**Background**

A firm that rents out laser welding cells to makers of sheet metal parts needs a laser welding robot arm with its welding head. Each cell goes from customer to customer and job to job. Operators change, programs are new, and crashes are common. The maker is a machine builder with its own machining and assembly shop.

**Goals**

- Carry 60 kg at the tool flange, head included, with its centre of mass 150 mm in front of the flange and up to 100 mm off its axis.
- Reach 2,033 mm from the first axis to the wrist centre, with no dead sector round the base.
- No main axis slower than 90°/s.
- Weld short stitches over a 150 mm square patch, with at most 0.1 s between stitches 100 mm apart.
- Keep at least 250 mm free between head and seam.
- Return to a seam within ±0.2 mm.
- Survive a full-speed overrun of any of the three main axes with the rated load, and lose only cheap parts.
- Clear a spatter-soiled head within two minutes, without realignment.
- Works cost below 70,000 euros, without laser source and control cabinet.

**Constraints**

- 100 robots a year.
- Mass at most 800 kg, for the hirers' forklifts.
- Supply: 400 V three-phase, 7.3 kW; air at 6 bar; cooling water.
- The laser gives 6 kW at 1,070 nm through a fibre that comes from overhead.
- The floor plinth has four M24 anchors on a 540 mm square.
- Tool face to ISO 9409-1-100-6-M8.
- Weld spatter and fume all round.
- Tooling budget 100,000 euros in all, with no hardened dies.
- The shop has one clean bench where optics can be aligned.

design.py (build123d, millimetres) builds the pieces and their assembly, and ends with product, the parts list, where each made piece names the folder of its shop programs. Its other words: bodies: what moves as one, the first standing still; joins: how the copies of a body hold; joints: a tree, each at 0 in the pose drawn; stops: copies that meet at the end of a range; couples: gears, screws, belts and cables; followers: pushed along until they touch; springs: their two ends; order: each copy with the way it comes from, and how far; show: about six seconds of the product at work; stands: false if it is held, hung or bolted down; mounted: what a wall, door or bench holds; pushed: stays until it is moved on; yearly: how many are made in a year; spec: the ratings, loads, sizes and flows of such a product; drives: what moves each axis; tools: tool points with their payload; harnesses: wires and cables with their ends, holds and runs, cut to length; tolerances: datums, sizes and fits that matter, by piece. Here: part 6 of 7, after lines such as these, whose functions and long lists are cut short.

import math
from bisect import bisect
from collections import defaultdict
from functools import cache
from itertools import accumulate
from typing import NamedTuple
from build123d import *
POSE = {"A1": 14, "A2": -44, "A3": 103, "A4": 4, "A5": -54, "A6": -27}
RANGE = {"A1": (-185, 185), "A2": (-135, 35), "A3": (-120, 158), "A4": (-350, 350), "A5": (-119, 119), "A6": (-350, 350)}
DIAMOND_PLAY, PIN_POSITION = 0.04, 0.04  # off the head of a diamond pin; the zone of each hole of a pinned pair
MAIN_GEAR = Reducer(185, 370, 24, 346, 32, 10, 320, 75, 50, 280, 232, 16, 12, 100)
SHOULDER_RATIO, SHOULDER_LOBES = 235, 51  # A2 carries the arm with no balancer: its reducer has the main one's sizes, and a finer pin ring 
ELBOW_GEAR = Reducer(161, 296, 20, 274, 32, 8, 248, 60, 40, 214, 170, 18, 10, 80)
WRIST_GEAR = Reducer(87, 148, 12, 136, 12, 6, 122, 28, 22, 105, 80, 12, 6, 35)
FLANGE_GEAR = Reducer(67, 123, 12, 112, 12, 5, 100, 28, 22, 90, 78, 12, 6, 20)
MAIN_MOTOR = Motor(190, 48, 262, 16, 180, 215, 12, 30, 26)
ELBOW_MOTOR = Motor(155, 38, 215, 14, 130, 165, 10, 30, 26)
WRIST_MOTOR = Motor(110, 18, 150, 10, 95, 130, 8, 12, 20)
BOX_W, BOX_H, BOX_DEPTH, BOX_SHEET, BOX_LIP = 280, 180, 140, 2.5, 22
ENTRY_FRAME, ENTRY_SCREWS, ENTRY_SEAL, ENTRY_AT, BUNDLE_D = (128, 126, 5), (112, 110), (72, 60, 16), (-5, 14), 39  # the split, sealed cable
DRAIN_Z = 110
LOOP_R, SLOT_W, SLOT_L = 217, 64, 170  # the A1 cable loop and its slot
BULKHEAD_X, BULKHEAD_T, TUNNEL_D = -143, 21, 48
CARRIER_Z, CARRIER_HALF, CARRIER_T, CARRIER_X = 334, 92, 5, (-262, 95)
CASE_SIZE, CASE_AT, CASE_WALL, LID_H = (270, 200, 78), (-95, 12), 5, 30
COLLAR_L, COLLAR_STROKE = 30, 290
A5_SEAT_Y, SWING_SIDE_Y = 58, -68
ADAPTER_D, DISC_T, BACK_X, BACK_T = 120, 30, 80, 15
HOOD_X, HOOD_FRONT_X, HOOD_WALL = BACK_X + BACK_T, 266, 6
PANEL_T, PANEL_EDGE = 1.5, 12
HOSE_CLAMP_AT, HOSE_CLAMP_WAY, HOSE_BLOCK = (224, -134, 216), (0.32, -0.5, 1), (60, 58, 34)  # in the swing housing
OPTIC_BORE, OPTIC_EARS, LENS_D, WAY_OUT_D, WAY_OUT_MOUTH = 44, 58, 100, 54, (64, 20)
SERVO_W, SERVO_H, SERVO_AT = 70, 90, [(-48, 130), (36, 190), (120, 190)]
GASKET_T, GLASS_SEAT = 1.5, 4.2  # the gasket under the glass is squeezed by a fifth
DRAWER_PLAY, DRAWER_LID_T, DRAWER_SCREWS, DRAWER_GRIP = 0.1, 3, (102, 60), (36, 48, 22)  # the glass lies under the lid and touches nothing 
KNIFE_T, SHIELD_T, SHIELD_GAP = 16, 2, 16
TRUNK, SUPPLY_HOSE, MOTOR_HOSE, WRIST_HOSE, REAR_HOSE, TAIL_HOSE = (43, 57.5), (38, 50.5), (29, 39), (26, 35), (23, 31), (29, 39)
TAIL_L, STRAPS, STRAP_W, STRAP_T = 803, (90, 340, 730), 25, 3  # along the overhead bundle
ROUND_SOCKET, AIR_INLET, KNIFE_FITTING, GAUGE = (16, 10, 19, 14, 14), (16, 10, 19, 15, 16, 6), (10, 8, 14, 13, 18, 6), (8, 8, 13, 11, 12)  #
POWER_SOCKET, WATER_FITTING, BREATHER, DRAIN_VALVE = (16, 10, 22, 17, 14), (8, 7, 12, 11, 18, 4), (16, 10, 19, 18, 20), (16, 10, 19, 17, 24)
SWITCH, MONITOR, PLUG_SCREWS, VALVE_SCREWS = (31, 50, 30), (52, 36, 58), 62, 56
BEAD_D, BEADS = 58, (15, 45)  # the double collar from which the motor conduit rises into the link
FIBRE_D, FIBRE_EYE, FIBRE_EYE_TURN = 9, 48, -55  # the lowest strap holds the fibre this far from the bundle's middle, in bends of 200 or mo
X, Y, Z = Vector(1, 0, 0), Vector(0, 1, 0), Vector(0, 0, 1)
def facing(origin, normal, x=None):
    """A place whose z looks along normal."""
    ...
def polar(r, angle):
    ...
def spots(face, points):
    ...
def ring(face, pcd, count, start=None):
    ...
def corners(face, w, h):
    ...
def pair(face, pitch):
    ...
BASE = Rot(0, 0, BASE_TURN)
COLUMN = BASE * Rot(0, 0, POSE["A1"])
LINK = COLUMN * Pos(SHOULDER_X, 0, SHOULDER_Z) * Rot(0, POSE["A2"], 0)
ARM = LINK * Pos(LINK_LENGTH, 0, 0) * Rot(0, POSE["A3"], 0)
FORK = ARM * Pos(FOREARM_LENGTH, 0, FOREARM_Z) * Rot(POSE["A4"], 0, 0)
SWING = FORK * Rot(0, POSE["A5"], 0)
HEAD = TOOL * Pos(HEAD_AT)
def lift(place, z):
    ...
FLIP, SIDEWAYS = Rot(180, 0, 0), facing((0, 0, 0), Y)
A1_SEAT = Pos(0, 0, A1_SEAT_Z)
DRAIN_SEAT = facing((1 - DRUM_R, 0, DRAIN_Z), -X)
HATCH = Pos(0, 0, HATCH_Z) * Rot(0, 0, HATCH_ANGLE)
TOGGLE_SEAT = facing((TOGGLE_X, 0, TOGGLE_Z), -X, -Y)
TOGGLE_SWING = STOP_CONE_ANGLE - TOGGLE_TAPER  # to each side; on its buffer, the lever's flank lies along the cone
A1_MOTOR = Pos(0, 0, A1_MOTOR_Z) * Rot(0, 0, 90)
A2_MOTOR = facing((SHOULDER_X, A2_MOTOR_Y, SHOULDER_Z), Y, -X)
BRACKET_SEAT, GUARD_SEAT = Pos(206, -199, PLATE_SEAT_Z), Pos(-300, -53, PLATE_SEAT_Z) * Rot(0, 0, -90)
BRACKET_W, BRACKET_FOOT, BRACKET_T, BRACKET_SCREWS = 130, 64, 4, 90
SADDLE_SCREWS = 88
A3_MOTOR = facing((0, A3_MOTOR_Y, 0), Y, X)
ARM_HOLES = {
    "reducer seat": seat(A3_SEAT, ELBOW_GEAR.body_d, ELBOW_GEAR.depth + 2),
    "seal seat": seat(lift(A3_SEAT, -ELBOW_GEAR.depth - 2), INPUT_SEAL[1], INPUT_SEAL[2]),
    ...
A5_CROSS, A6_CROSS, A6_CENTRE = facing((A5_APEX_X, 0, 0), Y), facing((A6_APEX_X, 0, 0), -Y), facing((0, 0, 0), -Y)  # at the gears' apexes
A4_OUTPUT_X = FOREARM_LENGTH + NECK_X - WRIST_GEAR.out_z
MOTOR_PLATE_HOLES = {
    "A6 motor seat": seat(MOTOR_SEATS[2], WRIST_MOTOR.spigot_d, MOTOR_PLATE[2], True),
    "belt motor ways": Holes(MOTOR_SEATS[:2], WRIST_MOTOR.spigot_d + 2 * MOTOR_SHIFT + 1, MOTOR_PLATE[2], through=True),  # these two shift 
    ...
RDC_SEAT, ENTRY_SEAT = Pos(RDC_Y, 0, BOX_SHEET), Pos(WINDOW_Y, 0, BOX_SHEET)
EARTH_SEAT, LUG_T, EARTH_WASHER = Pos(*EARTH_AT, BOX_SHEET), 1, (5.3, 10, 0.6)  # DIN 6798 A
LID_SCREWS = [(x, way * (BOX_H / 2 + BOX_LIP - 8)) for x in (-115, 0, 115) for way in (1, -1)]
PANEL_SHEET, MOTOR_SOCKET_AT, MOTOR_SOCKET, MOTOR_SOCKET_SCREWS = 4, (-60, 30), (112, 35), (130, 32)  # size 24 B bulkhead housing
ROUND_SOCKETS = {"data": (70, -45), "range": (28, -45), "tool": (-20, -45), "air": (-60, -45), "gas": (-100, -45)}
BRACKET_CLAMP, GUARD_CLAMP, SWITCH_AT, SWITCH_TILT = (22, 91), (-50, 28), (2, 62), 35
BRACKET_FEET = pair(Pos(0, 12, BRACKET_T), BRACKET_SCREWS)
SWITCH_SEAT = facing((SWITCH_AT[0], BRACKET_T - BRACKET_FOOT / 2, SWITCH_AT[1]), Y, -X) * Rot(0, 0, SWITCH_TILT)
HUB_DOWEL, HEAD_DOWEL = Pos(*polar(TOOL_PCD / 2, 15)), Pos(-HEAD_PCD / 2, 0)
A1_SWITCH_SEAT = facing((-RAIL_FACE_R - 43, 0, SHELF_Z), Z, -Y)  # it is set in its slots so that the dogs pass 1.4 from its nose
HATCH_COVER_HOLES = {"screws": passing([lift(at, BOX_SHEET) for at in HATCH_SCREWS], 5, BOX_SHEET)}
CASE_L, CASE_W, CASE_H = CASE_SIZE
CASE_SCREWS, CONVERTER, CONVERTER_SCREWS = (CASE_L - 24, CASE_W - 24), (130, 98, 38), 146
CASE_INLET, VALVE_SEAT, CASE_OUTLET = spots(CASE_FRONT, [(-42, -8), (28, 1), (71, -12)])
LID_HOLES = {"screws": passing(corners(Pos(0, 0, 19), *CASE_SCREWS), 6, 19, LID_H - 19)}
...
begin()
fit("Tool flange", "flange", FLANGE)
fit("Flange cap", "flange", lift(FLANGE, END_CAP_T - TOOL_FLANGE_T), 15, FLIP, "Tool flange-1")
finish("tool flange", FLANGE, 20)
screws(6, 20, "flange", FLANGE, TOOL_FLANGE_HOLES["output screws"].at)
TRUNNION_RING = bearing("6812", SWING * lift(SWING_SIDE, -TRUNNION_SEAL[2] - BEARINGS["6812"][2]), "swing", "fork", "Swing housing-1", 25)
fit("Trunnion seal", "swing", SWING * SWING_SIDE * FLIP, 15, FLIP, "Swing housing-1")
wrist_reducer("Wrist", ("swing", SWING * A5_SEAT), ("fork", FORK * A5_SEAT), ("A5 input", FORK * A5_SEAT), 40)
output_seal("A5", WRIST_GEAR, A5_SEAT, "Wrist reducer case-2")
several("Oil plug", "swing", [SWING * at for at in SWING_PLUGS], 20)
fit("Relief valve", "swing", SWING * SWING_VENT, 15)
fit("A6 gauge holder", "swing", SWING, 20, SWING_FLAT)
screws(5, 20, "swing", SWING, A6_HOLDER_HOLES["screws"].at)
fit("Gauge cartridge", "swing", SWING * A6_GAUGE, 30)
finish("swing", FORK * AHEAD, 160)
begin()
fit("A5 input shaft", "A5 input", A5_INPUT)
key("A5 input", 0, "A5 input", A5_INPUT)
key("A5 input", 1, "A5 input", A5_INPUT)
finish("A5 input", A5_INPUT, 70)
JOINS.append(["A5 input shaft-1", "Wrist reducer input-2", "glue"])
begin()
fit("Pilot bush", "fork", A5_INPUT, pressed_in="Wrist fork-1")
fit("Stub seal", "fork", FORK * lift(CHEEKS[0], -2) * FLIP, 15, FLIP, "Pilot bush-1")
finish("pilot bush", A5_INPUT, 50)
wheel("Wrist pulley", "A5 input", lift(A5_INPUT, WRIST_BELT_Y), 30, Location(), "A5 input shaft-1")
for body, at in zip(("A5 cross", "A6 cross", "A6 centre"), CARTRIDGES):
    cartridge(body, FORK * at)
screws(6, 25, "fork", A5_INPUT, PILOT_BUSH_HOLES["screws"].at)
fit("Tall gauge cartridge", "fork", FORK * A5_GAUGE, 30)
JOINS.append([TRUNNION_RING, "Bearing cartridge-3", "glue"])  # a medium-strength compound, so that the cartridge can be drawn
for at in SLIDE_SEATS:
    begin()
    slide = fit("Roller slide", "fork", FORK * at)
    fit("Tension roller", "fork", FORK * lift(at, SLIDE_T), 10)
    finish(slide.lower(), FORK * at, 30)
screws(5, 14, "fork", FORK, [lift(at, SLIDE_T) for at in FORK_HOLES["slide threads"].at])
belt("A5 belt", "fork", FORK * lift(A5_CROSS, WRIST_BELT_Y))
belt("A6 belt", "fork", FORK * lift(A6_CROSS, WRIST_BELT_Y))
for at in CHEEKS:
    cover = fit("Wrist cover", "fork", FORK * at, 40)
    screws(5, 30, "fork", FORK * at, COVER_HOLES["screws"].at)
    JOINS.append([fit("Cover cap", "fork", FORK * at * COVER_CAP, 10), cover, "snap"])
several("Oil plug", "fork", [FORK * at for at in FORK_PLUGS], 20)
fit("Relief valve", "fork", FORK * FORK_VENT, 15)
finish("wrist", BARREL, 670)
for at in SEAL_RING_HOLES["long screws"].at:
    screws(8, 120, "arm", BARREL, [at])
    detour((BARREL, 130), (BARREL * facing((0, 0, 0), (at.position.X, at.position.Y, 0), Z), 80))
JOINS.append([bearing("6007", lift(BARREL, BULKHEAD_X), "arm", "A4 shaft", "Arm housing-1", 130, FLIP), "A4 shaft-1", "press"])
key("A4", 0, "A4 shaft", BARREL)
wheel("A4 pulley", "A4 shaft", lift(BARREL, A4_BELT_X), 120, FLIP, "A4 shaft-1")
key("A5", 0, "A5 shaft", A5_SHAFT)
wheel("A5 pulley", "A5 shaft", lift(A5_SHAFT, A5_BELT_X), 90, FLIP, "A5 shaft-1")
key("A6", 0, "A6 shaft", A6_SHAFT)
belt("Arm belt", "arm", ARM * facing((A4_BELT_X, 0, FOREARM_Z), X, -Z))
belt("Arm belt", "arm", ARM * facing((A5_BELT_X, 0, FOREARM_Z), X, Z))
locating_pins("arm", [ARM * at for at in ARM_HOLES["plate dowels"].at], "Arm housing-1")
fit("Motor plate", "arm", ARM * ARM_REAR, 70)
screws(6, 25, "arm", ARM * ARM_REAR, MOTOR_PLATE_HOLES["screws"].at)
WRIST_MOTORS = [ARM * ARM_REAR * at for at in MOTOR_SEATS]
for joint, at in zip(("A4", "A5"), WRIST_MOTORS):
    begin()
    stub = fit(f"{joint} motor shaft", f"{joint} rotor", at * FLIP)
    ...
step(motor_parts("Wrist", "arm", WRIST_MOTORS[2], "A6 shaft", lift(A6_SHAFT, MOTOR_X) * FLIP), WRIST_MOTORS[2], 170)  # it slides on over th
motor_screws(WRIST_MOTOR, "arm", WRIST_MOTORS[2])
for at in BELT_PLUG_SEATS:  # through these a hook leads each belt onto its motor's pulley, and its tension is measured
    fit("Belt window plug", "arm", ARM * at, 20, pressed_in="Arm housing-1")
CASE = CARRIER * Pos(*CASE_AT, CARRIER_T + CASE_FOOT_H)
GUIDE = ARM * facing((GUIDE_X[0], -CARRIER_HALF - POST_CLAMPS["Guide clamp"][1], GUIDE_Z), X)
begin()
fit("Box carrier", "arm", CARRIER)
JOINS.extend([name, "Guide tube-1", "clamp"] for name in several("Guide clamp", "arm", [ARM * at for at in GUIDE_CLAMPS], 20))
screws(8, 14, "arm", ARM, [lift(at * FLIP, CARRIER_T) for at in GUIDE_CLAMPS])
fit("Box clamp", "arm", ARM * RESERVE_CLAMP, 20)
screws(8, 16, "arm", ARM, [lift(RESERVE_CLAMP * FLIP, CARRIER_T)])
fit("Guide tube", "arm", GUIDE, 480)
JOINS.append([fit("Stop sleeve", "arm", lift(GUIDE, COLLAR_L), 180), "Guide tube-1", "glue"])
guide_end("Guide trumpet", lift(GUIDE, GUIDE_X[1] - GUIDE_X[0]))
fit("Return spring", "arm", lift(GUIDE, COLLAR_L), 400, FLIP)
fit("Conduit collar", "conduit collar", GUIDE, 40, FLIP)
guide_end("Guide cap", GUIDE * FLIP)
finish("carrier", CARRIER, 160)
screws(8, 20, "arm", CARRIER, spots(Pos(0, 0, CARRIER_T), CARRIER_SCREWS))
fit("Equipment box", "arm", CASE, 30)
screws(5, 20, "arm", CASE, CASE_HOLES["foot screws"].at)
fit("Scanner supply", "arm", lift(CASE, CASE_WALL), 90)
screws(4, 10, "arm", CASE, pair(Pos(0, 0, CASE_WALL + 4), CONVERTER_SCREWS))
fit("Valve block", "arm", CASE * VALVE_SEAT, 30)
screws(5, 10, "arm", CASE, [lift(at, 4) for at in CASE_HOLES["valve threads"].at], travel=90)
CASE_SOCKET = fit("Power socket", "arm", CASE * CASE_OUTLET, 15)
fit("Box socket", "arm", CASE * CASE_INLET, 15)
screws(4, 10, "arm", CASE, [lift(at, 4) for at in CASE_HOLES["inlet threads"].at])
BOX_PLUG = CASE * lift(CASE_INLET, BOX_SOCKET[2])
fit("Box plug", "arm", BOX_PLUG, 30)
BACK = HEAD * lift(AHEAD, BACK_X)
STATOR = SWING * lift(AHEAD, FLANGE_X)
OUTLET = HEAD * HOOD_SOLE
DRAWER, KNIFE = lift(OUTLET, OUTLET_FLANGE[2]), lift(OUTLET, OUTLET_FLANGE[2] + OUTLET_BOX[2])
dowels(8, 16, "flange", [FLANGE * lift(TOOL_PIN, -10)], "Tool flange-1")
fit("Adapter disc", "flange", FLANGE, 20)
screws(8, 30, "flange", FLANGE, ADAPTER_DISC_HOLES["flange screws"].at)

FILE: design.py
diamond_pin("flange", FLANGE * lift(HUB_DOWEL, DISC_T - 10), lift(FLANGE, DISC_T - 10), "Adapter disc-1")
JOINS.extend([fit(half, "swing", SWING * HOSE_RING_SEAT, 90, facing((0, 0, 0), way)), "Flange reducer case-1", "clamp"] for half, way in (("Hose ring", Y), ("Hose ring cap", -Y)))
screws(5, 50, "swing", SWING * HOSE_RING_SEAT, HOSE_CAP_SCREWS.at)
step(put("Feed-through rotor", "flange", FLANGE) + put("Feed-through stator", "swing", STATOR), FLANGE, 40)
screws(4, 12, "swing", STATOR, [lift(FEED_LUG, FEED_LUG_T)])
diamond_pin("flange", FLANGE * lift(HUB_DOWEL, HUB_X - 10), lift(FLANGE, HUB_X - 10), "Feed-through rotor-1")
begin()
fit("Adapter hub", "flange", FLANGE)
dowels(6, 20, "flange", [FLANGE * HUB_BACK * HEAD_DOWEL], "Adapter hub-1")
finish("hub", FLANGE, 20)
screws(8, 80, "flange", FLANGE, ADAPTER_HUB_HOLES["screws"].at)
JOINS.append([fit("Hose arm", "swing", SWING * HOSE_ARM, 50), "Hose ring-1", "clamp"])
screws(6, 20, "swing", SWING * HOSE_ARM, PINCH_SCREWS)
JOINS.append([fit("Wrist saddle", "swing", SWING * CROSS_CLAMP, 70), "Hose arm-1", "clamp"])
screws(6, 20, "swing", SWING * CROSS_CLAMP, PINCH_SCREWS)
begin()  # the head is built, aligned and closed on the bench
fit("Head back plate", "flange", BACK)
for k in (0, 2):  # optics block, hood
    locating_pins("flange", [BACK * at for at in BACK_HOLES["dowels"].at[k:k + 2]], "Head back plate-1")
HEAD_INLETS = [fit(piece, "flange", BACK * at, 15) for piece, at in zip(("Power socket", "Round socket"), HEAD_SOCKETS)]
several("Water clip", "flange", [BACK * at for at in WATER_CLIPS], 10)
fit("Hose clip", "flange", BACK * CLIP_SEAT, 10)
screws(4, 8, "flange", BACK, [lift(at, 2) for at in BACK_HOLES["clip threads"].at])
begin()
fit("Optics block", "flange", HEAD)
for at in DUMP_SEATS:
    fit("Beam dump", "flange", HEAD * at * FLIP, 30, FLIP, "Optics block-1")
several("Water fitting", "flange", [HEAD * at for at in WATER_SEATS], 12)
fit("Gallery plug", "flange", HEAD * GALLERY_END, 12)
for body, at in zip(("mirror X", "mirror Y"), GALVO_SEATS):
    step(put("Galvanometer", "flange", HEAD * at) + put("Scan mirror", body, HEAD * at), HEAD * at, 110)
step(put("Focus drive", "flange", HEAD * FOCUS_SEAT) + put("Focus lens", "focus", HEAD * FOCUS_SEAT), HEAD, 70)
fit("Folding mirror", "flange", HEAD * FOLD_SEAT, 70)
screws(4, 12, "flange", HEAD, [lift(at, 5) for at in UNIT_SCREWS])
finish("optics", FLANGE, 30)
screws(6, 20, "flange", BACK, BACK_HOLES["block screws"].at)
for at in spots(lift(BACK, BACK_T), SERVO_AT):
    board("Scanner board", "flange", at, SERVO_SCREWS)
begin()
fit("Head hood", "flange", HEAD)
for name, (at, _) in PANELS.items():
    fit(f"{name.capitalize()} panel", "flange", HEAD * at, 10)
    screws(3, 6, "flange", HEAD, spots(lift(at, PANEL_T), PANEL_SCREWS[name]), PLATED)
BROW_INLETS = several("Round socket", "flange", [HEAD * at for at in BROW_SOCKETS], 15)
for piece, at in (("Monitor plug", MONITOR_SEAT), ("Bundle plug", BUNDLE_SEAT)):
    fit(piece, "flange", HEAD * at, 10)
    screws(4, 10, "flange", HEAD, pair(lift(at, 4), PLUG_SCREWS))
fit("Head monitor", "flange", HEAD * WATCH_SEAT, 180)
screws(4, 10, "flange", HEAD, pair(lift(WATCH_SEAT, 5), PLUG_SCREWS), travel=180)
CAMERA = HEAD * HOOD_SIDE * Pos(*KNOB_AT, PANEL_T)
step(put("Camera post", "flange", CAMERA) + put("Camera arm", "camera arm", CAMERA) + put("Camera", "camera", CAMERA) + put("Camera knob", "flange", CAMERA), CAMERA, 20)
fit("Camera nut", "flange", lift(CAMERA, -PANEL_T - HOOD_WALL) * FLIP, 12)
finish("hood", FLANGE, 180)
for at in BACK_HOLES["hood screws"].at:
    screws(5, 20, "flange", BACK, [at])
fit("Collimator", "flange", HEAD * FIBRE_SEAT, 210)
screws(4, 10, "flange", HEAD, ring(lift(FIBRE_SEAT, 2), OPTIC_EARS, 4))
STEPS[-1].append({"put": put("Bellows", "flange", HEAD * FIBRE_SEAT), "from": axis(HEAD), "travel": 130})
JOINS.append(["Bellows-1", "Collimator-1", "press"])
fit("Fibre plug", "flange", HEAD * lift(FIBRE_SEAT, COLLIMATOR_H), 40, pressed_in="Collimator-1")  # it locks by a bayonet
fit("Bundle bracket", "flange", HEAD * MAST_SEAT, 30, SIDEWAYS)
screws(6, 14, "flange", HEAD * MAST_SEAT, spots(Pos(0, 0, MAST[2]), MAST_SCREWS))
fit("Bundle clamp", "flange", HEAD * BUNDLE_CLAMP, 20)
screws(8, 16, "flange", HEAD, [lift(BUNDLE_CLAMP * FLIP, MAST[2])])
fit("Brow bracket", "flange", HEAD * BROW_SEAT, 20)
screws(5, 10, "flange", HEAD * BROW_SEAT, spots(Pos(0, 0, BROW_T), BROW_SCREWS))
fit("Flat field lens", "flange", OUTLET, 85)
fit("Outlet flange", "flange", OUTLET, 15)
screws(5, 20, "flange", OUTLET, OUTLET_FLANGE_HOLES["screws"].at)
fit("Outlet box", "flange", DRAWER, 15)
screws(5, 45, "flange", DRAWER, OUTLET_BOX_HOLES["screws"].at)
screws(4, 8, "flange", DRAWER, OUTLET_BOX_HOLES["side threads"].at)
fit("Outlet guard", "flange", DRAWER * OUTLET_GUARD_SEAT, 15)
screws(4, 10, "flange", DRAWER, [lift(at, OUTLET_GUARD_T) for at in OUTLET_BOX_HOLES["guard threads"].at])
TRAY = lift(DRAWER, DRAWER_PLAY + DRAWER_LID_T)
begin()
fit("Glass drawer", "flange", TRAY)
fit("Glass ring", "flange", lift(TRAY, GLASS_SEAT - GASKET_T), 10, FLIP)
fit("Protective glass", "flange", TRAY, 10, FLIP)
fit("Drawer lid", "flange", lift(TRAY, -DRAWER_LID_T), 10, FLIP)
screws(3, 8, "flange", TRAY, DRAWER_HOLES["screws"].at, PLATED)
finish("drawer", DRAWER * facing((0, 0, 0), -X), 130)
screws(5, 20, "flange", DRAWER, [lift(DRAWER_LOCK, 20 - OUTLET_BOX_HOLES["drawer lock"].depth)], PLATED)
fit("Air knife", "flange", KNIFE, 15)
fit("Knife fitting", "flange", KNIFE * KNIFE_PORT, 12)
FRONT_POSTS, REAR_POSTS = ([KNIFE * at for at in KNIFE_HOLES["screws"].at if way * at.position.X > 0] for way in (1, -1))
for z, shield, spacers, ending, length in ((0, "Spatter shield", FRONT_POSTS + REAR_POSTS, REAR_POSTS, 45), (SHIELD_GAP + SHIELD_T, "Lower shield", FRONT_POSTS, FRONT_POSTS, 60)):
    several("Shield spacer", "flange", [lift(at, z) for at in spacers], 10)
    fit(shield, "flange", lift(KNIFE, KNIFE_T + z + SHIELD_GAP), 10)
    screws(4, length, "flange", Location(), [lift(at, z + SHIELD_GAP + SHIELD_T) for at in ending])
finish("head", FLANGE, 30)
for at, aside in zip(ADAPTER_HUB_HOLES["head screws"].at, (0, 30, 0, 30, 0, 0)):  # two come in aslant, past the drawer and the wrist saddle
    screws(6, 20, "flange", FLANGE, [at])
    detour((FLANGE * FLIP, 21), (FLANGE * Rot(0, 0, aside) * facing((0, 0, 0), (at.position.X, at.position.Y, 0), Z), 180))

# ---------------------------------------------------------------- protectors and lids, once the harnesses lie
WEAR_BALLS = [ARM * facing(at, along) for at, along in (((567, -345, 119), (0.77, -0.62, -0.12)), ((784, -568, 485), (-0.25, 0.56, 0.79)), ((718, -267, 544), (0.11, 0.89, -0.45)))]
for body, at in zip(("arm", "fork", "swing"), WEAR_BALLS):
    fit("Wear ball", body, at, 20)
TAIL = HEAD * facing((150, 185, 705), (-0.8, -0.08, 0.6))
FIBRE_STRAP = lift(TAIL, STRAPS[0] - STRAP_W / 2) * Rot(0, 0, FIBRE_EYE_TURN)
BUNDLE_STRAPS = put("Fibre strap", "flange", FIBRE_STRAP) + put("Bundle strap", "flange", *(lift(TAIL, z - STRAP_W / 2) for z in STRAPS[1:]))
STEPS[-1].append({"put": BUNDLE_STRAPS, "in_place": "tied"})
GUARD_CLAMP_SEAT = COLUMN * GUARD_SEAT * facing((GUARD_CLAMP[0], BRACKET_T - BRACKET_FOOT / 2, GUARD_CLAMP[1]), Y)
fit("Slot guard", "column", COLUMN * GUARD_SEAT, 60)

screws(8, 16, "column", COLUMN * GUARD_SEAT, BRACKET_FEET)
fit("Slot clamp", "column", GUARD_CLAMP_SEAT)
detour((COLUMN, 60))
screws(8, 16, "column", GUARD_CLAMP_SEAT, [lift(FLIP, BRACKET_T)])
fit("Equipment lid", "arm", lift(CASE, CASE_H), 20)
screws(6, 30, "arm", lift(CASE, CASE_H), LID_HOLES["screws"].at)
fit("Hatch cover", "base", BASE * HATCH, 30, AHEAD)
screws(5, 10, "base", BASE * HATCH, HATCH_COVER_HOLES["screws"].at)
ENTRY = BOX * ENTRY_SEAT
step(put("Entry frame", "base", ENTRY) + put("Entry grommet", "base", ENTRY), ENTRY, 160)
screws(5, 16, "base", ENTRY, corners(Pos(0, 0, ENTRY_FRAME[2]), *ENTRY_SCREWS))
begin()
fit("Connector panel", "base", lift(BOX, BOX_DEPTH))
fit("Motor socket", "base", BOX_PANEL * Pos(*MOTOR_SOCKET_AT), 20)
screws(4, 10, "base", BOX_PANEL, corners(Pos(*MOTOR_SOCKET_AT, 4), *MOTOR_SOCKET_SCREWS))
PANEL_INLETS = {name: fit({"tool": "Power socket", "air": "Air inlet", "gas": "Air inlet"}.get(name, "Round socket"), "base", BOX_PANEL * Pos(*at), 15) for name, at in ROUND_SOCKETS.items()}
finish("connector panel", BOX, 30)
screws(5, 10, "base", BOX_PANEL, spots(Location(), LID_SCREWS))


# ================================================================ wiring
# 400 V servo phases   cabinet's six inverters -> motor socket -> one screened cable a motor: 13 A to A1 and A2, 7.5 A to A3, 3 A to A4, A5 and A6;
#                      2.5 times that at peak torque, so A1 to A3 have the socket's 40 A contacts
# 24 V brakes, 1 A     cabinet's brake outputs -> the same cables. The cabinet's stop button drops the inverters' contactor and the brake supply
# 24 V logic, 0.5 A    cabinet -> data socket -> resolver board -> six resolvers, six winding sensors and the range switches of A1 and A2
# 24 V tool, 4.3 A     cell -> tool socket -> equipment box: two solenoid valves and the scanner supply
# 15 V scanner, 6 A    scanner supply, limited to 8 A -> wrist conduit -> feed-through -> head's back -> three fused scanner boards -> two galvanometers and the focus coil, 2 A each
# 12 V camera, 0.2 A   cell -> overhead bundle -> socket on the hood's brow -> process camera
# 24 V monitor, 0.1 A  cell -> overhead bundle -> plugs on the hood -> head monitor, whose contact opens the laser's interlock
# air or gas, 6 bar    inlets on the connector panel -> valve block -> wrist conduit -> feed-through -> air knife
# cooling water        overhead bundle -> collimator -> gallery in the optics block -> overhead bundle, which also brings the light
# earth                motor socket's leading earth contact -> its PE rail, one wire a terminal -> stud on box and base, the PE core of each motor,
#                      and a 4 mm2 bond each to column, link arm and arm housing. Fuses and overload trips of all supplies are in the cabinet
DATA_NETS, SWITCH_NETS = ["+24V", "GND", "DATA_A", "DATA_B"], {joint: ["VIN", f"RANGE_{joint}"] for joint in ("A1", "A2")}
BUS_NETS, ACTUATOR_NETS = ["+15V", "GND", "BUS_A", "BUS_B"], ["COIL_P", "COIL_N", "+3V3", "GND", "POS_A", "POS_B"]
TOOL_NETS = ["+24V_TOOL", "0V_TOOL", *BUS_NETS[2:], "AIR_ON", "GAS_ON", "0V_VALVE"]
CORE_COLOURS = ["brown", "white", "green", "yellow", "grey", "pink", "blue", "red"]
TOOL_AMPS, SCANNER_AMPS, DRIVER_AMPS = 4.3, 6, 2
WRIST_POLES = {k + 1: (BUS_NETS[k // 2], ("red", "black")[k // 2]) for k in range(4)}  # at the box's outlet each pole has two pins, and the bus follows them
WRIST_BUS_PIN = len(WRIST_POLES) + 1
PE_RAIL = {name: 37 + k for k, name in enumerate(("earth", *POSE, *BONDS))}  # its terminals are numbered on from the socket's 36 poles
MOTOR_CABLES = {"A1": (4, 13), "A2": (4, 13), "A3": (1.5, 7.5), "A4": (0.75, 3), "A5": (0.75, 3), "A6": (0.75, 3)}  # mm2, amps
MOTORS = dict(zip(POSE, [(MAIN_MOTOR, COLUMN * A1_MOTOR), (MAIN_MOTOR, COLUMN * A2_MOTOR), (ELBOW_MOTOR, ARM * A3_MOTOR), *((WRIST_MOTOR, at) for at in WRIST_MOTORS)]))


def resolver_nets(joint):
    return [f"EXC_P_{joint}", f"EXC_N_{joint}", f"SIN_{joint}", "MID", f"COS_{joint}", "MID", f"TEMP_{joint}", "GND"]


def led(frame, *points):
    return [list((frame * Pos(*p)).position) for p in points]


def round_column(*points):
    return led(COLUMN, *((*polar(r, angle), z) for r, angle, z in points))


def end(copy, by, place, **more):
    return {"on": copy, "by": by, "at": list(place.position), "out": axis(place), "row": axis(place * AHEAD), **more}


def clamped(copy):
    piece, k = copy.rsplit("-", 1)
    middle = {"Link saddle": (SADDLE_SCREWS / 2, 0, SADDLE_H), "Hose clip": CLIP_EYE, "Water clip": CLIP_EYE,
              "Bracket clamp": (0, BEADS[0], POST_CLAMPS["Bracket clamp"][1])}.get(piece) or (0, 0, POST_CLAMPS[piece][1])
    place = PLACES[piece][int(k) - 1] * facing(middle, Y)
    return {"by": copy, "at": list(place.position), "along": axis(place)}


def breakout(frame, at, along):
    return {"at": led(frame, at)[0], "along": axis(frame * facing(at, along))}


def cable(kind, d, start, finish, nets, amps=0.05, first=1, size=""):
    """The first two cores carry the supply, and may have a size of their own."""
    return {"kind": kind, "d": d, "from": start, "to": finish,
            "cores": [[net, str(first + k), str(k + 1), CORE_COLOURS[k] + size * (k < 2), amps if k < 2 else 0.05] for k, net in enumerate(nets)]}


def motor_cable(k, joint):
    """The cores are in the order of the motor's socket: 1, 2, earth, 4, 5, 6."""
    size, amps = MOTOR_CABLES[joint]
    cores = [("U", "black", amps), ("V", "brown", amps), ("PE", "green-yellow", 0), ("BRAKE", "red 0.5 mm2", 1), ("BRAKE_0V", "blue 0.5 mm2", 1), ("W", "grey", amps)]
    u, brake = (4 * k + 1, 2 * k + 13) if k < 3 else (6 * k + 1, 6 * k + 5)  # poles 1 to 12 of the base's socket are for 40 A
    return {"kind": f"6x{size} screened robot cable, 600 V", "d": {4: 12.4, 1.5: 9.6, 0.75: 8}[size], "from": "motors", "to": f"{joint} power",
            "cores": [[net if net == "PE" else f"{net}_{joint}", str(pole), str(n + 1), colour, load]
                      for n, ((net, colour, load), pole) in enumerate(zip(cores, (u, u + 1, PE_RAIL[joint], brake, brake + 1, u + 2)))]}


def hose(colour, start, finish):
    return {"kind": f"{colour} PU hose 8x6", "d": 8, "from": start, "to": finish}


SOCKET_MOUTH, SOCKET_BACK = Pos(0, 0, ROUND_SOCKET[4]), Pos(0, 0, -ROUND_SOCKET[1]) * FLIP
PANEL_BACKS = {name: BOX_PANEL * Pos(*at) * SOCKET_BACK for name, at in ROUND_SOCKETS.items()}
A1_LOOP = led(BASE, *((*polar(LOOP_R, a), z) for a, z in ((275, 74), (305, 72), (340, 72), (376, 78), (400, 122), (412, 232), (400, 342), (376, 386), (335, 389), (295, 389), (260, 389))))
WINDOW_WAY = led(BASE, (*polar(LOOP_R - 3, 228), 105), (*polar(LOOP_R - 6, 208), 190))
MAIN_HARNESS = {
    "name": "Robot", "after": "Box plug-1",
    "ends": {"motors": end("Motor socket-1", "heavy-duty", BOX_PANEL * Pos(*MOTOR_SOCKET_AT, -12) * FLIP, amps=40, mm2=6, fitted_in_place=True),
             "earth": end(EARTH_SCREW, "ring M5", BOX * EARTH_SEAT * facing((0, 0, EARTH_WASHER[2]), X, Z)), **BONDS,
             "tool": end(PANEL_INLETS["tool"], "solder", PANEL_BACKS["tool"], pitch=1.6),
             "air": end("Air inlet-1", "fitting", PANEL_BACKS["air"]), "gas": end("Air inlet-2", "fitting", PANEL_BACKS["gas"]),
             **{f"{joint} input": {"board": "Resolver board-1", "ref": f"J{k + 1}", "keyed": "axis label"} for k, joint in enumerate(POSE)},
             **{f"{joint} {kind}": end(f"{size} motor housing-{k}", f"{'M17' if size == 'Wrist' else 'M23'} {pins}", MOTORS[joint][1] * at, keyed="insert and axis label")
                for joint, size, k in zip(POSE, ("Main", "Main", "Elbow", "Wrist", "Wrist", "Wrist"), (1, 2, 1, 1, 2, 3))
                for kind, pins, at in zip(("power", "resolver"), (6, 8), motor_sockets(MOTORS[joint][0]))},
             "range input": {"board": "Resolver board-1", "ref": "J8", "keyed": "axis label"},
             "range": end(A2_SWITCH, "lead", COLUMN * BRACKET_SEAT * SWITCH_SEAT * facing((SWITCH[0] / 2, -12, 15), X)),
             "box": end("Box socket-1", "heavy-duty", BOX_PLUG * BOX_PLUG_MOUTH, drawn="Box plug-1"),
             "air valve": end("Valve block-1", "fitting", CASE * VALVE_SEAT * VALVE_PORTS[0]), "gas valve": end("Valve block-1", "fitting", CASE * VALVE_SEAT * VALVE_PORTS[1])},

    "holds": {"window": {"by": "Entry grommet-1", "after": "Entry grommet-1", **breakout(ENTRY * ENTRY_MOUTH, (0, 0, -ENTRY_SEAL[2] / 2), Z)},
              "floor": clamped("Floor clamp-1"), "loop": clamped("Loop clamp-1"), "slot": {**clamped("Slot clamp-1"), "after": "Slot clamp-1"},
              "trunk": clamped("Supply clamp-1"), "rim": clamped("Motor hose clamp-1"), "plate": clamped("Motor hose clamp-2"), "bracket": clamped("Bracket clamp-1"), "pocket": clamped("Pocket clamp-1"), "elbow": clamped("Motor hose clamp-3"),
              "rear": clamped("Arm clamp-1"), "side": clamped("Supply clamp-2"), "nose": clamped("Nose clamp-1"),
              "low saddle": clamped("Link saddle-1"), "top saddle": clamped("Link saddle-2"), "forearm": clamped("Supply clamp-3"),
              "prong": {"tie": "Box carrier-1", **breakout(ARM, (240, -CARRIER_HALF - 10, 286), (-0.45, 0, 1))}},
    "runs": [
        *([name, length, "window"] for name, length in (("motors", 76), ("tool", 165), ("air", 160), ("gas", 165))),
        *([f"{name} input", length, *led(BOX, (0, y, 100)), "window"]
          for name, length, y in zip((*POSE, "range"), (255, 270, 290, 250, 265, 285, 260), (32, 32, 32, 20, 20, 20, -25))),
        ["earth", 190, *led(BOX, (-5, -62, 22), (-18, -25, 58), (-55, 8, 42)), "window"],
        {"via": ["window", 325, *WINDOW_WAY[::-1], "floor"], "cover": "ties"},
        {"via": ["floor", 1480, *A1_LOOP, "loop"], "cover": f"conduit {TRUNK[0]}"},
        {"via": ["loop", 262, *round_column((226, 200, 405), (226, 187, 455), (227, 181, 520)), "slot"], "cover": "ties"},
        {"via": ["slot", 305, *round_column((228, 172, 655), (235, 155, 660)), "trunk"], "cover": "braid"},
        *(["trunk", length, *led(COLUMN, (-115, 240, 660), (-105, 200, z)), f"A1 {kind}"] for kind, length, z in (("power", 320, 750), ("resolver", 370, 795))),
        *(["trunk", length, *led(COLUMN, (-90, 225, 690), (40, y, 880)), f"A2 {kind}"] for kind, length, y in (("power", 620, 220), ("resolver", 625, 260))),
        ["trunk", 230, "column earth"], ["pocket", 205, "link earth"], ["rear", 175, "arm earth"],
        # motor conduit, through the link arm
        {"via": ["slot", 275, *round_column((230, 188, 650), (242, 203, 652)), "rim"], "cover": "braid"},
        {"via": ["rim", 184, "plate"], "cover": f"conduit {MOTOR_HOSE[0]}"},
        ["plate", 245, *led(COLUMN, (80, -235, 600)), "range"],
        {"via": ["plate", 305, *led(COLUMN, (70, -300, 586), (165, -324, 596)), "bracket"], "cover": f"conduit {MOTOR_HOSE[0]}"},
        {"via": ["bracket", 292, *led(COLUMN, (312, -312, 776)), "pocket"], "cover": f"conduit {MOTOR_HOSE[0]}"},
        {"via": ["pocket", 1360, *led(LINK, (350, -244, 0), (620, -250, 20), (730, -275, 20), (790, -345, -30), (795, -340, -150), (790, -200, -200)), "elbow"], "cover": f"conduit {MOTOR_HOSE[0]}"},
        *(["elbow", length, *led(ARM, (196, y, -75)), f"A3 {kind}"] for kind, length, y in (("power", 310, 150), ("resolver", 360, 190))),
        {"via": ["elbow", 550, *led(ARM, (190, 125, 10), (110, 172, 125)), "rear"], "cover": f"conduit {REAR_HOSE[0]}"},
        *(["rear", length + more, f"{joint} {kind}"] for joint, length in (("A4", 260), ("A5", 260), ("A6", 215)) for kind, more in (("power", 0), ("resolver", 35))),
        # supply conduit, along the outside
        {"via": ["trunk", 216, "side"], "cover": f"conduit {SUPPLY_HOSE[0]}"},
        {"via": ["side", 640, *led(COLUMN, (230, 255, 598), (422, 160, 590)), "nose"], "cover": f"conduit {SUPPLY_HOSE[0]}"},
        {"via": ["nose", 900, *led(COLUMN, (430, -220, 585)), *led(LINK, (-70, -375, -255), (-150, -395, -110), (-90, -385, 36)), "low saddle"], "cover": f"conduit {SUPPLY_HOSE[0]}"},
        {"via": ["low saddle", 412, "top saddle"], "cover": f"conduit {SUPPLY_HOSE[0]}"},
        {"via": ["top saddle", 860, *led(LINK, (700, -385, 45), (765, -425, -70), (770, -370, -220), (770, -200, -268)), "forearm"], "cover": f"conduit {SUPPLY_HOSE[0]}"},
        ["forearm", 710, *led(ARM, (315, 62, -12), (335, -20, 0), (315, -118, 90), (215, -118, 215), (185, -105, 310), (172, -62, 362)), "box"],
        ["forearm", 565, *led(ARM, (315, 62, -12), (352, -20, 0), (340, -118, 90), (305, -122, 205)), "prong"],
        ["prong", 225, *led(ARM, (205, -70, 355), (165, 0, 376)), "air valve"],
        ["prong", 330, *led(ARM, (232, -60, 370), (240, 10, 420), (175, 42, 392)), "gas valve"]],
    "wires": [["PE", f"motors.{PE_RAIL[name]}", f"{name}.1", "4 mm2 green-yellow flex"] for name in ("earth", *BONDS)],
    "cables": [*(motor_cable(k, joint) for k, joint in enumerate(POSE)),
               *(cable("8x0.14 screened robot cable, twisted pairs", 5.4, f"{joint} input", f"{joint} resolver", resolver_nets(joint)) for joint in POSE),
               cable("2x0.25 robot cable", 4, "range input", "range", SWITCH_NETS["A2"]), cable("7x0.34 screened robot cable, twisted pairs", 8, "tool", "box", TOOL_NETS, TOOL_AMPS, size=" 1.5 mm2"),
               hose("red", "air", "air valve"), hose("orange", "gas", "gas valve")],
}
DATA_HARNESS = {
    "name": "Data", "after": "Slot guard-1",
    "ends": {"socket": end(PANEL_INLETS["data"], "lead", PANEL_BACKS["data"], pitch=2), "board": {"board": "Resolver board-1", "ref": "J7"}},
    "runs": [{"via": ["socket", 150, *led(BOX, (110, -20, 80)), "board"], "cover": "twisted"}],
    "wires": [[net, f"socket.{k + 1}", f"board.{k + 1}", f"AWG24 {CORE_COLOURS[k]}", 0.5] for k, net in enumerate(DATA_NETS)],
}
BASE_HARNESSES = [
    {"name": "A1 switch input", "after": "Slot guard-1",
     "ends": {"socket": end(PANEL_INLETS["range"], "lead", PANEL_BACKS["range"], pitch=2), "board": {"board": "Resolver board-1", "ref": "J9", "keyed": "axis label"}},
     "runs": [{"via": ["socket", 155, *led(BOX, (40, -15, 80)), "board"], "cover": "twisted"}],
     "wires": [[net, f"socket.{k + 1}", f"board.{k + 1}", f"AWG24 {CORE_COLOURS[k]}", 0.05] for k, net in enumerate(SWITCH_NETS["A1"])]},
    {"name": "A1 switch",
     "ends": {"switch": end(A1_SWITCH, "lead", BASE * A1_SWITCH_SEAT * facing((SWITCH[0] / 2, -12, 15), X)),
              "panel": end(PANEL_INLETS["range"], "M12 8", BOX_PANEL * Pos(*ROUND_SOCKETS["range"]) * SOCKET_MOUTH, keyed="colour ring")},
     "runs": [["switch", 320, *led(BASE, (-470, -60, 470), (-530, 0, 360)), "panel"]], "cables": [cable("2x0.25 robot cable", 4, "switch", "panel", SWITCH_NETS["A1"])]},
    {"name": "A1 drain", "after": "@A1 reducer",
     "ends": {"sump": end("Drain fitting-1", "fitting", BASE * A1_SEAT * lift(*SUMP_DRAIN.at, AIR_INLET[4])), "valve": end("Drain valve-1", "fitting", BASE * DRAIN_SEAT * SOCKET_BACK)},
     "runs": [["sump", 460, *led(BASE, (-10, 0, 250), (-80, 0, 135), (-160, 0, DRAIN_Z)), "valve"]], "cables": [hose("clear", "sump", "valve")]},
]
CASE_HARNESS = {
    "name": "Equipment box", "after": "Box socket-1",
    "ends": {"in": end("Box socket-1", "ferrule", CASE * CASE_INLET * FLIP, pitch=3.6), "out": end(CASE_SOCKET, "solder", CASE * CASE_OUTLET * SOCKET_BACK, pitch=2),
             "valves": end("Valve block-1", "lead", CASE * VALVE_SEAT * FLIP, pitch=2),
             "supply": end("Scanner supply-1", "ferrule", CASE * facing((CONVERTER[0] / 2, 0, CASE_WALL + 22), X), pitch=5)},
    "holds": {"fork": breakout(CASE, (102, 0, 58), Y)},
    "runs": [["in", 75, "fork"], ["out", 95, "fork"], ["valves", 55, "fork"], ["supply", 50, "fork"]],
    "wires": [[net, start, finish, f"AWG{16 if amps > 1 else 22} {colour}", amps] for net, start, finish, colour, amps in (
        (TOOL_NETS[0], "in.1", "supply.1", "brown", TOOL_AMPS), (TOOL_NETS[1], "in.2", "supply.2", "white", TOOL_AMPS),
        *((net, f"supply.{pin + 2}", f"out.{pin}", colour, SCANNER_AMPS / 2) for pin, (net, colour) in WRIST_POLES.items()),
        (BUS_NETS[2], "in.3", f"out.{WRIST_BUS_PIN}", "green", 0.05), (BUS_NETS[3], "in.4", f"out.{WRIST_BUS_PIN + 1}", "yellow", 0.05),
        (TOOL_NETS[4], "in.5", "valves.1", "grey", 0.1), (TOOL_NETS[5], "in.6", "valves.2", "pink", 0.1), (TOOL_NETS[6], "in.7", "valves.3", "blue", 0.2))],
}
RESERVE_LOOP = led(ARM, *((x, -130, z) for x, z in ((-500, 225), (-700, 170), (-850, 215), (-890, 330), (-800, 420), (-660, 385), (-500, 308))))  # it feeds the collar's stroke
WRIST_WAY = [(260, -150, 270), (480, -170, 230), (740, -220, 200), (980, -340, 280), (1000, -440, 500), (830, -370, 620), (720, -240, 550)]
WRIST_CONDUIT_L = 2180  # its bight holds the slack for the whole turn of A4 each way
WRIST_CABLES = {"power": ("2x1.5 grey robot cable", 8), "bus": ("2x0.25 grey screened robot cable, twisted pair", 7)}
WRIST_HARNESS = {  # it follows A4 and A5; the feed-through takes A6
    "name": "Wrist",
    "ends": {"box": end(CASE_SOCKET, "M17 8", CASE * CASE_OUTLET * SOCKET_MOUTH), "valve": end("Valve block-1", "fitting", CASE * VALVE_SEAT * VALVE_PORTS[2]),
             "power": end("Feed-through stator-1", "M12 power 4", STATOR * FEED_INLETS[0]), "bus": end("Feed-through stator-1", "M12 8", STATOR * FEED_INLETS[1]),
             "air": end("Feed-through stator-1", "fitting", STATOR * FEED_AIR)},
    "holds": {"join": breakout(ARM, (172, 66, 442), (-0.1, -0.2, 1)), "guide": clamped("Box clamp-1"),
              "collar": {"by": "Conduit collar-1", **breakout(GUIDE, (0, 0, COLLAR_L / 2), Z)},
              "saddle": {"by": "Wrist saddle-1", **breakout(SWING, HOSE_CLAMP_AT, HOSE_CLAMP_WAY)}},
    "runs": [{"via": ["box", 108, "join"], "cover": "sleeve"}, ["valve", 100, "join"],
             {"via": ["join", 735, *led(ARM, (122, 25, 512), (50, -45, 520), (0, -104, 440), (-26, -103, 350), (-34, -88, 303), (-62, -112, 232), (-140, -130, 222)), "guide"], "cover": "conduit 18"},
             {"via": ["guide", 1290, *RESERVE_LOOP, "collar"], "cover": f"conduit {WRIST_HOSE[0]}"},
             {"via": ["collar", WRIST_CONDUIT_L, *led(GUIDE, (0, 0, 250), (0, 0, 500)), *led(ARM, *WRIST_WAY), "saddle"], "cover": f"conduit {WRIST_HOSE[0]}"},
             {"via": ["saddle", 290, *led(SWING, (186, -108, 160), (166, -155, 125), (172, -195, 82), (196, -180, 54)), "power"], "cover": "grey sleeve"},
             ["saddle", 335, *led(SWING, (182, -106, 165), (158, -160, 122), (164, -205, 60), (196, -185, 18)), "bus"],
             ["saddle", 372, *led(SWING, (180, -100, 150), (166, -108, 80), (176, -112, 0), (198, -88, -62)), "air"]],
    "wires": [[net, f"box.{pin}", f"power.{pin}", f"2.5 mm2 {colour} silicone", SCANNER_AMPS / 2] for pin, (net, colour) in WRIST_POLES.items()],  # single cores, two a pole, bear the twist
    "cables": [cable(*WRIST_CABLES["bus"], "box", "bus", BUS_NETS[2:], first=WRIST_BUS_PIN), hose("grey", "valve", "air")],
}
TOOL_HARNESSES = [{
    "name": f"Tool {name}",
    "ends": {"rotor": end("Feed-through rotor-1", "lead", FLANGE * FEED_OUTLETS[k]),
             "head": end(HEAD_INLETS[k], plug, BACK * HEAD_SOCKETS[k] * SOCKET_MOUTH * Rot(0, 0, 90), exit=axis(HEAD * facing((0, 0, 0), out)))},
    "runs": [["rotor", length, *led(HEAD, *way), "head"]], "cables": [cable(*WRIST_CABLES[name], "rotor", "head", BUS_NETS[2 * k:2 * k + 2], amps)]}
    for k, (name, plug, amps, out, length, way) in enumerate((
        ("power", "M17 8", SCANNER_AMPS, (0, -1, 1), 290, [(66, -62, 30), (62, -80, 100), (50, -25, 165)]),
        ("bus", "M12 8", 0.05, -Y, 165, [(68, -52, 50), (56, -68, 92)])))]
TOOL_HARNESSES += [{
    "name": "Tool air",
    "ends": {"rotor": end("Feed-through rotor-1", "fitting", FLANGE * FEED_OUTLETS[2]), "knife": end("Knife fitting-1", "fitting", KNIFE * lift(KNIFE_PORT, KNIFE_FITTING[4]))},
    "holds": {"clip": clamped("Hose clip-1")},
    "runs": [["rotor", 118, *led(HEAD, (66, -7, -52)), "clip", 150, *led(HEAD, (56, -22, -158), (40, -8, -192)), "knife"]], "cables": [hose("grey", "rotor", "knife")]}]
SERVO_BOARDS = [f"Scanner board-{k + 1}" for k in range(len(SERVO_AT))]
HEAD_HARNESSES = [{
    "name": name, "after": SERVO_BOARDS[-1],
    "ends": {"socket": end(HEAD_INLETS[n], "lead", BACK * HEAD_SOCKETS[n] * SOCKET_BACK, pitch=3), "board": {"board": driver, "ref": ref, "fitted_in_place": True}},
    "runs": [{"via": ["socket", length, *led(HEAD, *way), "board"], "cover": "twisted"}],
    "wires": [[BUS_NETS[k], f"socket.{k % 2 + 1}", f"board.{k + 1}", f"AWG{22 if n else 18} {CORE_COLOURS[k]}", amps] for k in (2 * n, 2 * n + 1)]}
    for n, (name, driver, ref, amps, length, way) in enumerate((
        ("Head supply", SERVO_BOARDS[-1], "J2", SCANNER_AMPS, 160, [(135, 70, 100), (145, 122, 135)]),
        ("Head data", SERVO_BOARDS[0], "J1", 0.05, 155, [(130, 10, 85), (142, -45, 75)])))]
HEAD_HARNESSES += [{
    "name": f"Head bus {n + 1}", "after": SERVO_BOARDS[-1], "ends": {"out": {"board": a, "ref": "J2"}, "in": {"board": b, "ref": "J1"}}, "runs": [{"via": ["out", length, "in"], "cover": "twisted"}],
    "wires": [[net, f"out.{k + 1}", f"in.{k + 1}", f"AWG{18 if k < 2 else 22} {CORE_COLOURS[k]}", DRIVER_AMPS * (n + 1) if k < 2 else 0.05] for k, net in enumerate(BUS_NETS)]}
    for n, (a, b, length) in enumerate(zip(SERVO_BOARDS, SERVO_BOARDS[1:], (105, 70)))]
HEAD_HARNESSES += [{
    "name": unit, "after": SERVO_BOARDS[-1], "ends": {"board": {"board": driver, "ref": "J3"}, "unit": end(unit, "lead", HEAD * at)}, "runs": [["board", length, *led(HEAD, *way), "unit"]],
    "cables": [cable("6x0.34 screened cable", 5.4, "board", "unit", ACTUATOR_NETS, DRIVER_AMPS)]}
    for driver, (unit, at, length, way) in zip(SERVO_BOARDS, (
        ("Galvanometer-2", GALVO_SEATS[1] * facing((20, 0, 40), X), 275, [(175, -25, 160), (225, 40, 80)]),
        ("Galvanometer-1", GALVO_SEATS[0] * Pos(-12, 0, 52), 210, [(165, 52, 205), (155, 80, 130)]),
        ("Focus drive-1", FOCUS_SEAT * Pos(-19, 0, FOCUS_H - 20) * facing((-4, 0, 0), -X), 210, [(160, 138, 205), (140, 150, 135)])))]
HEAD_HARNESSES += [{
    "name": "Camera", "after": "Camera arm-1",
    "ends": {"camera": end("Camera post-1", "lead", lift(CAMERA, -CAMERA_STUD) * FLIP), "socket": end(BROW_INLETS[0], "solder", HEAD * BROW_SOCKETS[0] * SOCKET_BACK, pitch=2)},
    "runs": [["camera", 316, *led(HEAD, (205, -60, 70), (185, 0, 170), (160, 30, 240)), "socket"]],
    "cables": [cable("4x0.14 screened cable", 4, "camera", "socket", ["CAM_12V", "CAM_GND", "VIDEO_P", "VIDEO_N"], 0.2)]}]
HEAD_HARNESSES += [{
    "name": name, "after": "Camera nut-1", "ends": {"unit": end("Head monitor-1", "lead", HEAD * WATCH_SEAT * facing(at, out)), "socket": end(socket, "solder", HEAD * back, pitch=2)},
    "runs": [["unit", length, *led(HEAD, *way), "socket"]], "cables": [cable(f"{len(nets)}x0.14 screened cable", 4, "unit", "socket", nets, 0.1)]}
    for name, at, out, socket, back, length, way, nets in (
        ("Interlock", (10, 0, WATCH[2]), Z, BROW_INLETS[1], BROW_SOCKETS[1] * SOCKET_BACK, 110, [(203, 16, 228)], ["LOCK_A", "LOCK_B"]),
        ("Monitor", (0, -WATCH[1] / 2, 12), -Y, "Monitor plug-1", MONITOR_SEAT * FLIP, 190, [(232, -42, 194), (180, -58, 198)], ["+24V_HEAD", "0V_HEAD", "WATCH_A", "WATCH_B"]),
        ("Sensors", (0, WATCH[1] / 2, 12), Y, "Bundle plug-1", BUNDLE_SEAT * FLIP, 185, [(243, 85, 220), (228, 130, 258)], ["LIGHT_P", "LIGHT_N", "HEAT_P", "HEAT_N"]))]
OVERHEAD = {"light": ("yellow fibre", FIBRE_D), "flow": ("black PU hose 6x4", 6), "return": ("black PU hose 6x4", 6), "monitor": ("grey screened data cable", 7),
            "camera": ("black screened data cable", 6), "interlock": ("black screened data cable", 6), "sensors": ("black screened data cable", 12)}
OVERHEAD_HARNESS = {  # the head's own tail, whose conduit hands the pull to its clamp; it goes on in the slack loop of the cell's balancer, which follows the head
    "name": "Overhead",
    "ends": {"light": end("Collimator-1", "lead", HEAD * lift(FIBRE_SEAT, COLLIMATOR_H + FIBRE_PLUG_H), drawn="Fibre plug-1"),
             "flow": end("Collimator-1", "fitting", HEAD * FIBRE_SEAT * WATER_PORTS[0]), "return": end("Water fitting-2", "fitting", HEAD * lift(WATER_SEATS[1], WATER_FITTING[4])),
             "monitor": end("Monitor plug-1", "lead", HEAD * lift(MONITOR_SEAT, MONITOR[2])), "sensors": end("Bundle plug-1", "lead", HEAD * BUNDLE_SEAT * BUNDLE_MOUTH),
             **{name: end(copy, "M12 8", HEAD * at * SOCKET_MOUTH, keyed="colour ring") for name, copy, at in zip(("camera", "interlock"), BROW_INLETS, BROW_SOCKETS)},
             "tail": {"by": "open", "body": "flange", "at": led(TAIL, (0, 0, TAIL_L))[0], "out": axis(TAIL * FLIP)}},
    "holds": {"grip": clamped("Bundle clamp-1"), "tape": breakout(TAIL, (0, 0, 0), Z), "clip": clamped("Water clip-2"),
              "eye": {"by": BUNDLE_STRAPS[0], **breakout(FIBRE_STRAP, (FIBRE_EYE, 0, STRAP_W / 2), Z)},
              **{strap: {"by": strap, **breakout(TAIL, (0, 0, z), Z)} for strap, z in zip(BUNDLE_STRAPS, STRAPS)}},
    "runs": [{"via": ["sensors", BUNDLE_GRIP, "grip", 246, "tape"], "cover": f"conduit {TAIL_HOSE[0]}"},
             ["light", 274, *led(HEAD, (189, 121, 665)), "eye", 256, BUNDLE_STRAPS[1]],
             ["flow", 370, *led(HEAD, (265, 110, 450), (215, 165, 610)), "tape"],
             ["return", 312, *led(HEAD, (54, 130, -36), (66, 160, 100)), "clip", 525, *led(HEAD, (85, 160, 360), (180, 175, 600)), "tape"],
             ["monitor", 600, *led(HEAD, (135, -40, 440), (230, 70, 545), (225, 160, 635)), "tape"],
             *([name, 475, *led(HEAD, (x, 10, 440), (200, 150, 590)), "tape"] for name, x in (("camera", 165), ("interlock", 195))),
             {"via": ["tape", *(word for a, b, name in zip((0, *STRAPS), (*STRAPS, TAIL_L), (*BUNDLE_STRAPS, "tail")) for word in (b - a, name))], "cover": f"conduit {TAIL_HOSE[0]}"}],
    "cables": [{"kind": kind, "d": d, "from": name, "to": "tail"} for name, (kind, d) in OVERHEAD.items()],
}
WATER_LINK = {
    "name": "Water link",
    "ends": {"collimator": end("Collimator-1", "fitting", HEAD * FIBRE_SEAT * WATER_PORTS[1]), "block": end("Water fitting-1", "fitting", HEAD * lift(WATER_SEATS[0], WATER_FITTING[4]))},
    "holds": {"clip": clamped("Water clip-1")},
    "runs": [["collimator", 265, *led(HEAD, (110, 110, 405), (75, 125, 330)), "clip", 316, *led(HEAD, (66, 138, 100), (54, 112, -38)), "block"]],
    "cables": [{"kind": "green PU hose 6x4", "d": 6, "from": "collimator", "to": "block"}],
}
HARNESSES = [MAIN_HARNESS, DATA_HARNESS, *BASE_HARNESSES, CASE_HARNESS, WRIST_HARNESS, *TOOL_HARNESSES, *HEAD_HARNESSES, WATER_LINK, OVERHEAD_HARNESS]


# ================================================================ joints, gearing and drives
TOLERANCES = {piece: {"features": [{"at": list(lift(at, -5).position), "d": 6, "size": "H7", "position": PIN_POSITION} for at in holes.at]} for piece, holes in (
    ("Arm housing", ARM_HOLES["plate dowels"]), ("Motor plate", MOTOR_PLATE_HOLES["dowels"]),
    ("Head back plate", BACK_HOLES["dowels"]), ("Head hood", HOOD_HOLES["dowels"]), ("Optics block", BLOCK_HOLES["dowels"]))}


def hinge(name, on, moves, place, span=None):
    return {"name": name, "type": "hinge", "on": on, "moves": moves, "at": list(place.position), "axis": axis(place), **({"range": list(span)} if span else {})}


LINKS = ["base", "column", "link", "arm", "fork", "swing", "flange"]
AXES = [COLUMN * A1_SEAT, LINK * SIDEWAYS, ARM * SIDEWAYS, lift(BARREL, A4_OUTPUT_X), FORK * SIDEWAYS, FLANGE]
# The ranges are the bare robot's, and the arm's own conduits follow them. The cell's program keeps the head and its overhead bundle clear of the arm
# The controller ends each range; buffers stand just past the ends of A1, A2, A3 and A5
JOINTS = [hinge(name, on, moves, at, [end - POSE[name] for end in RANGE[name]]) for name, on, moves, at in zip(POSE, LINKS, LINKS[1:], AXES)]
JOINTS += [hinge(body, on, body, at) for body, on, at in (
    ("A1 rotor", "column", COLUMN * A1_MOTOR), ("A2 rotor", "column", COLUMN * A2_MOTOR), ("A3 rotor", "arm", ARM * A3_MOTOR),
    ("A4 shaft", "arm", lift(BARREL, BULKHEAD_X)), ("A4 rotor", "arm", WRIST_MOTORS[0] * FLIP),
    ("A5 input", "fork", lift(A5_INPUT, A5_SEAT_Y)), ("A5 cross", "fork", FORK * A5_CROSS), ("A5 shaft", "fork", A5_APEX), ("A5 rotor", "arm", WRIST_MOTORS[1]),
    ("A6 pinion", "swing", PINION), ("A6 centre", "swing", FORK * A6_CENTRE), ("A6 cross", "fork", FORK * A6_CROSS), ("A6 shaft", "fork", A6_APEX))]
JOINTS += [hinge(body, "flange", body, HEAD * at, (-10, 10)) for body, at in zip(("mirror X", "mirror Y"), GALVO_SEATS)]  # the motors' own range; the beam is on within SCAN
JOINTS += [{**hinge("focus", "flange", "focus", HEAD * lift(FOCUS_SEAT, FOCUS_H / 2), (-6, 6)), "type": "slide"}]
JOINTS += [hinge("trailing stop", "base", "trailing stop", BASE * TOGGLE_SEAT, (0, 2 * TOGGLE_SWING)), {**hinge("conduit collar", "arm", "conduit collar", GUIDE, (0, COLLAR_STROKE)), "type": "slide"}]
JOINTS += [{**hinge("camera swing", "flange", "camera arm", lift(CAMERA, CAMERA_ELBOW.Z), (-CAMERA_SWING, CAMERA_SWING)), "holds_by": ["Camera knob-1", "Camera arm-1"]},
           {**hinge("camera ball", "camera arm", "camera", CAMERA * CAMERA_JOINT, (-CAMERA_TILT, CAMERA_TILT)), "type": "ball", "holds_by": ["Camera arm-1", "Camera-1"]}]
STOPS = [{"joint": "trailing stop", "at": 2 * TOGGLE_SWING * k, "between": ["Trailing stop-1", f"Base buffer-{k + 1}"]} for k in range(2)]
STOPS += [{"joint": "conduit collar", "at": at, "between": ["Conduit collar-1", stop]} for at, stop in ((0, "Guide cap-1"), (COLLAR_STROKE, "Stop sleeve-1"))]


def geared(follows, drive, ratio, *between, **more):
    return {"follows": follows, "drive": drive, "ratio": ratio, "between": between, **more}


def belted(follows, drive, loop, *between):
    return {"follows": follows, "drive": drive, "between": between, "belt": loop}


COUPLES = [
    geared("A1 rotor", "A1", MAIN_GEAR.ratio - 1, "A1 input gear-1", "Main reducer crank-1", unit=True),
    geared("A2 rotor", "A2", SHOULDER_RATIO, "A2 input gear-1", "Shoulder reducer crank-1", unit=True),
    geared("A3 rotor", "A3", -ELBOW_GEAR.ratio, "A3 input gear-1", "Elbow reducer crank-1", unit=True),
    geared("A4 shaft", "A4", WRIST_GEAR.ratio + 1, "Wrist reducer input-1", "Wrist reducer case-1", unit=True),
    belted("A4 rotor", "A4 shaft", "Arm belt-1", "Motor pulley-1", "A4 pulley-1"),
    geared("A5 input", "A5", WRIST_GEAR.ratio + 1, "Wrist reducer input-2", "Wrist reducer case-2", unit=True),
    belted("A5 cross", "A5 input", "A5 belt-1", "Cross pulley-1", "Wrist pulley-1"),
    geared("A5 shaft", "A5 cross", -1, "Mitre gear bore 20-1", "Mitre gear bore 12-1"),
    belted("A5 rotor", "A5 shaft", "Arm belt-2", "Motor pulley-2", "A5 pulley-1"),
    geared("A6 pinion", "A6", -FLANGE_GEAR.ratio, "Flange reducer input-1", "Flange reducer output-1", unit=True),
    geared("A6 centre", "A6 pinion", -1, "Mitre gear bore 12-3", "Mitre gear bore 20-2"),
    belted("A6 cross", "A6 centre", "A6 belt-1", "Cross pulley-2", "Wrist pulley-2"),
    geared("A6 shaft", "A6 cross", -1, "Pinned mitre gear-1", "Mitre gear bore 12-2"),
]
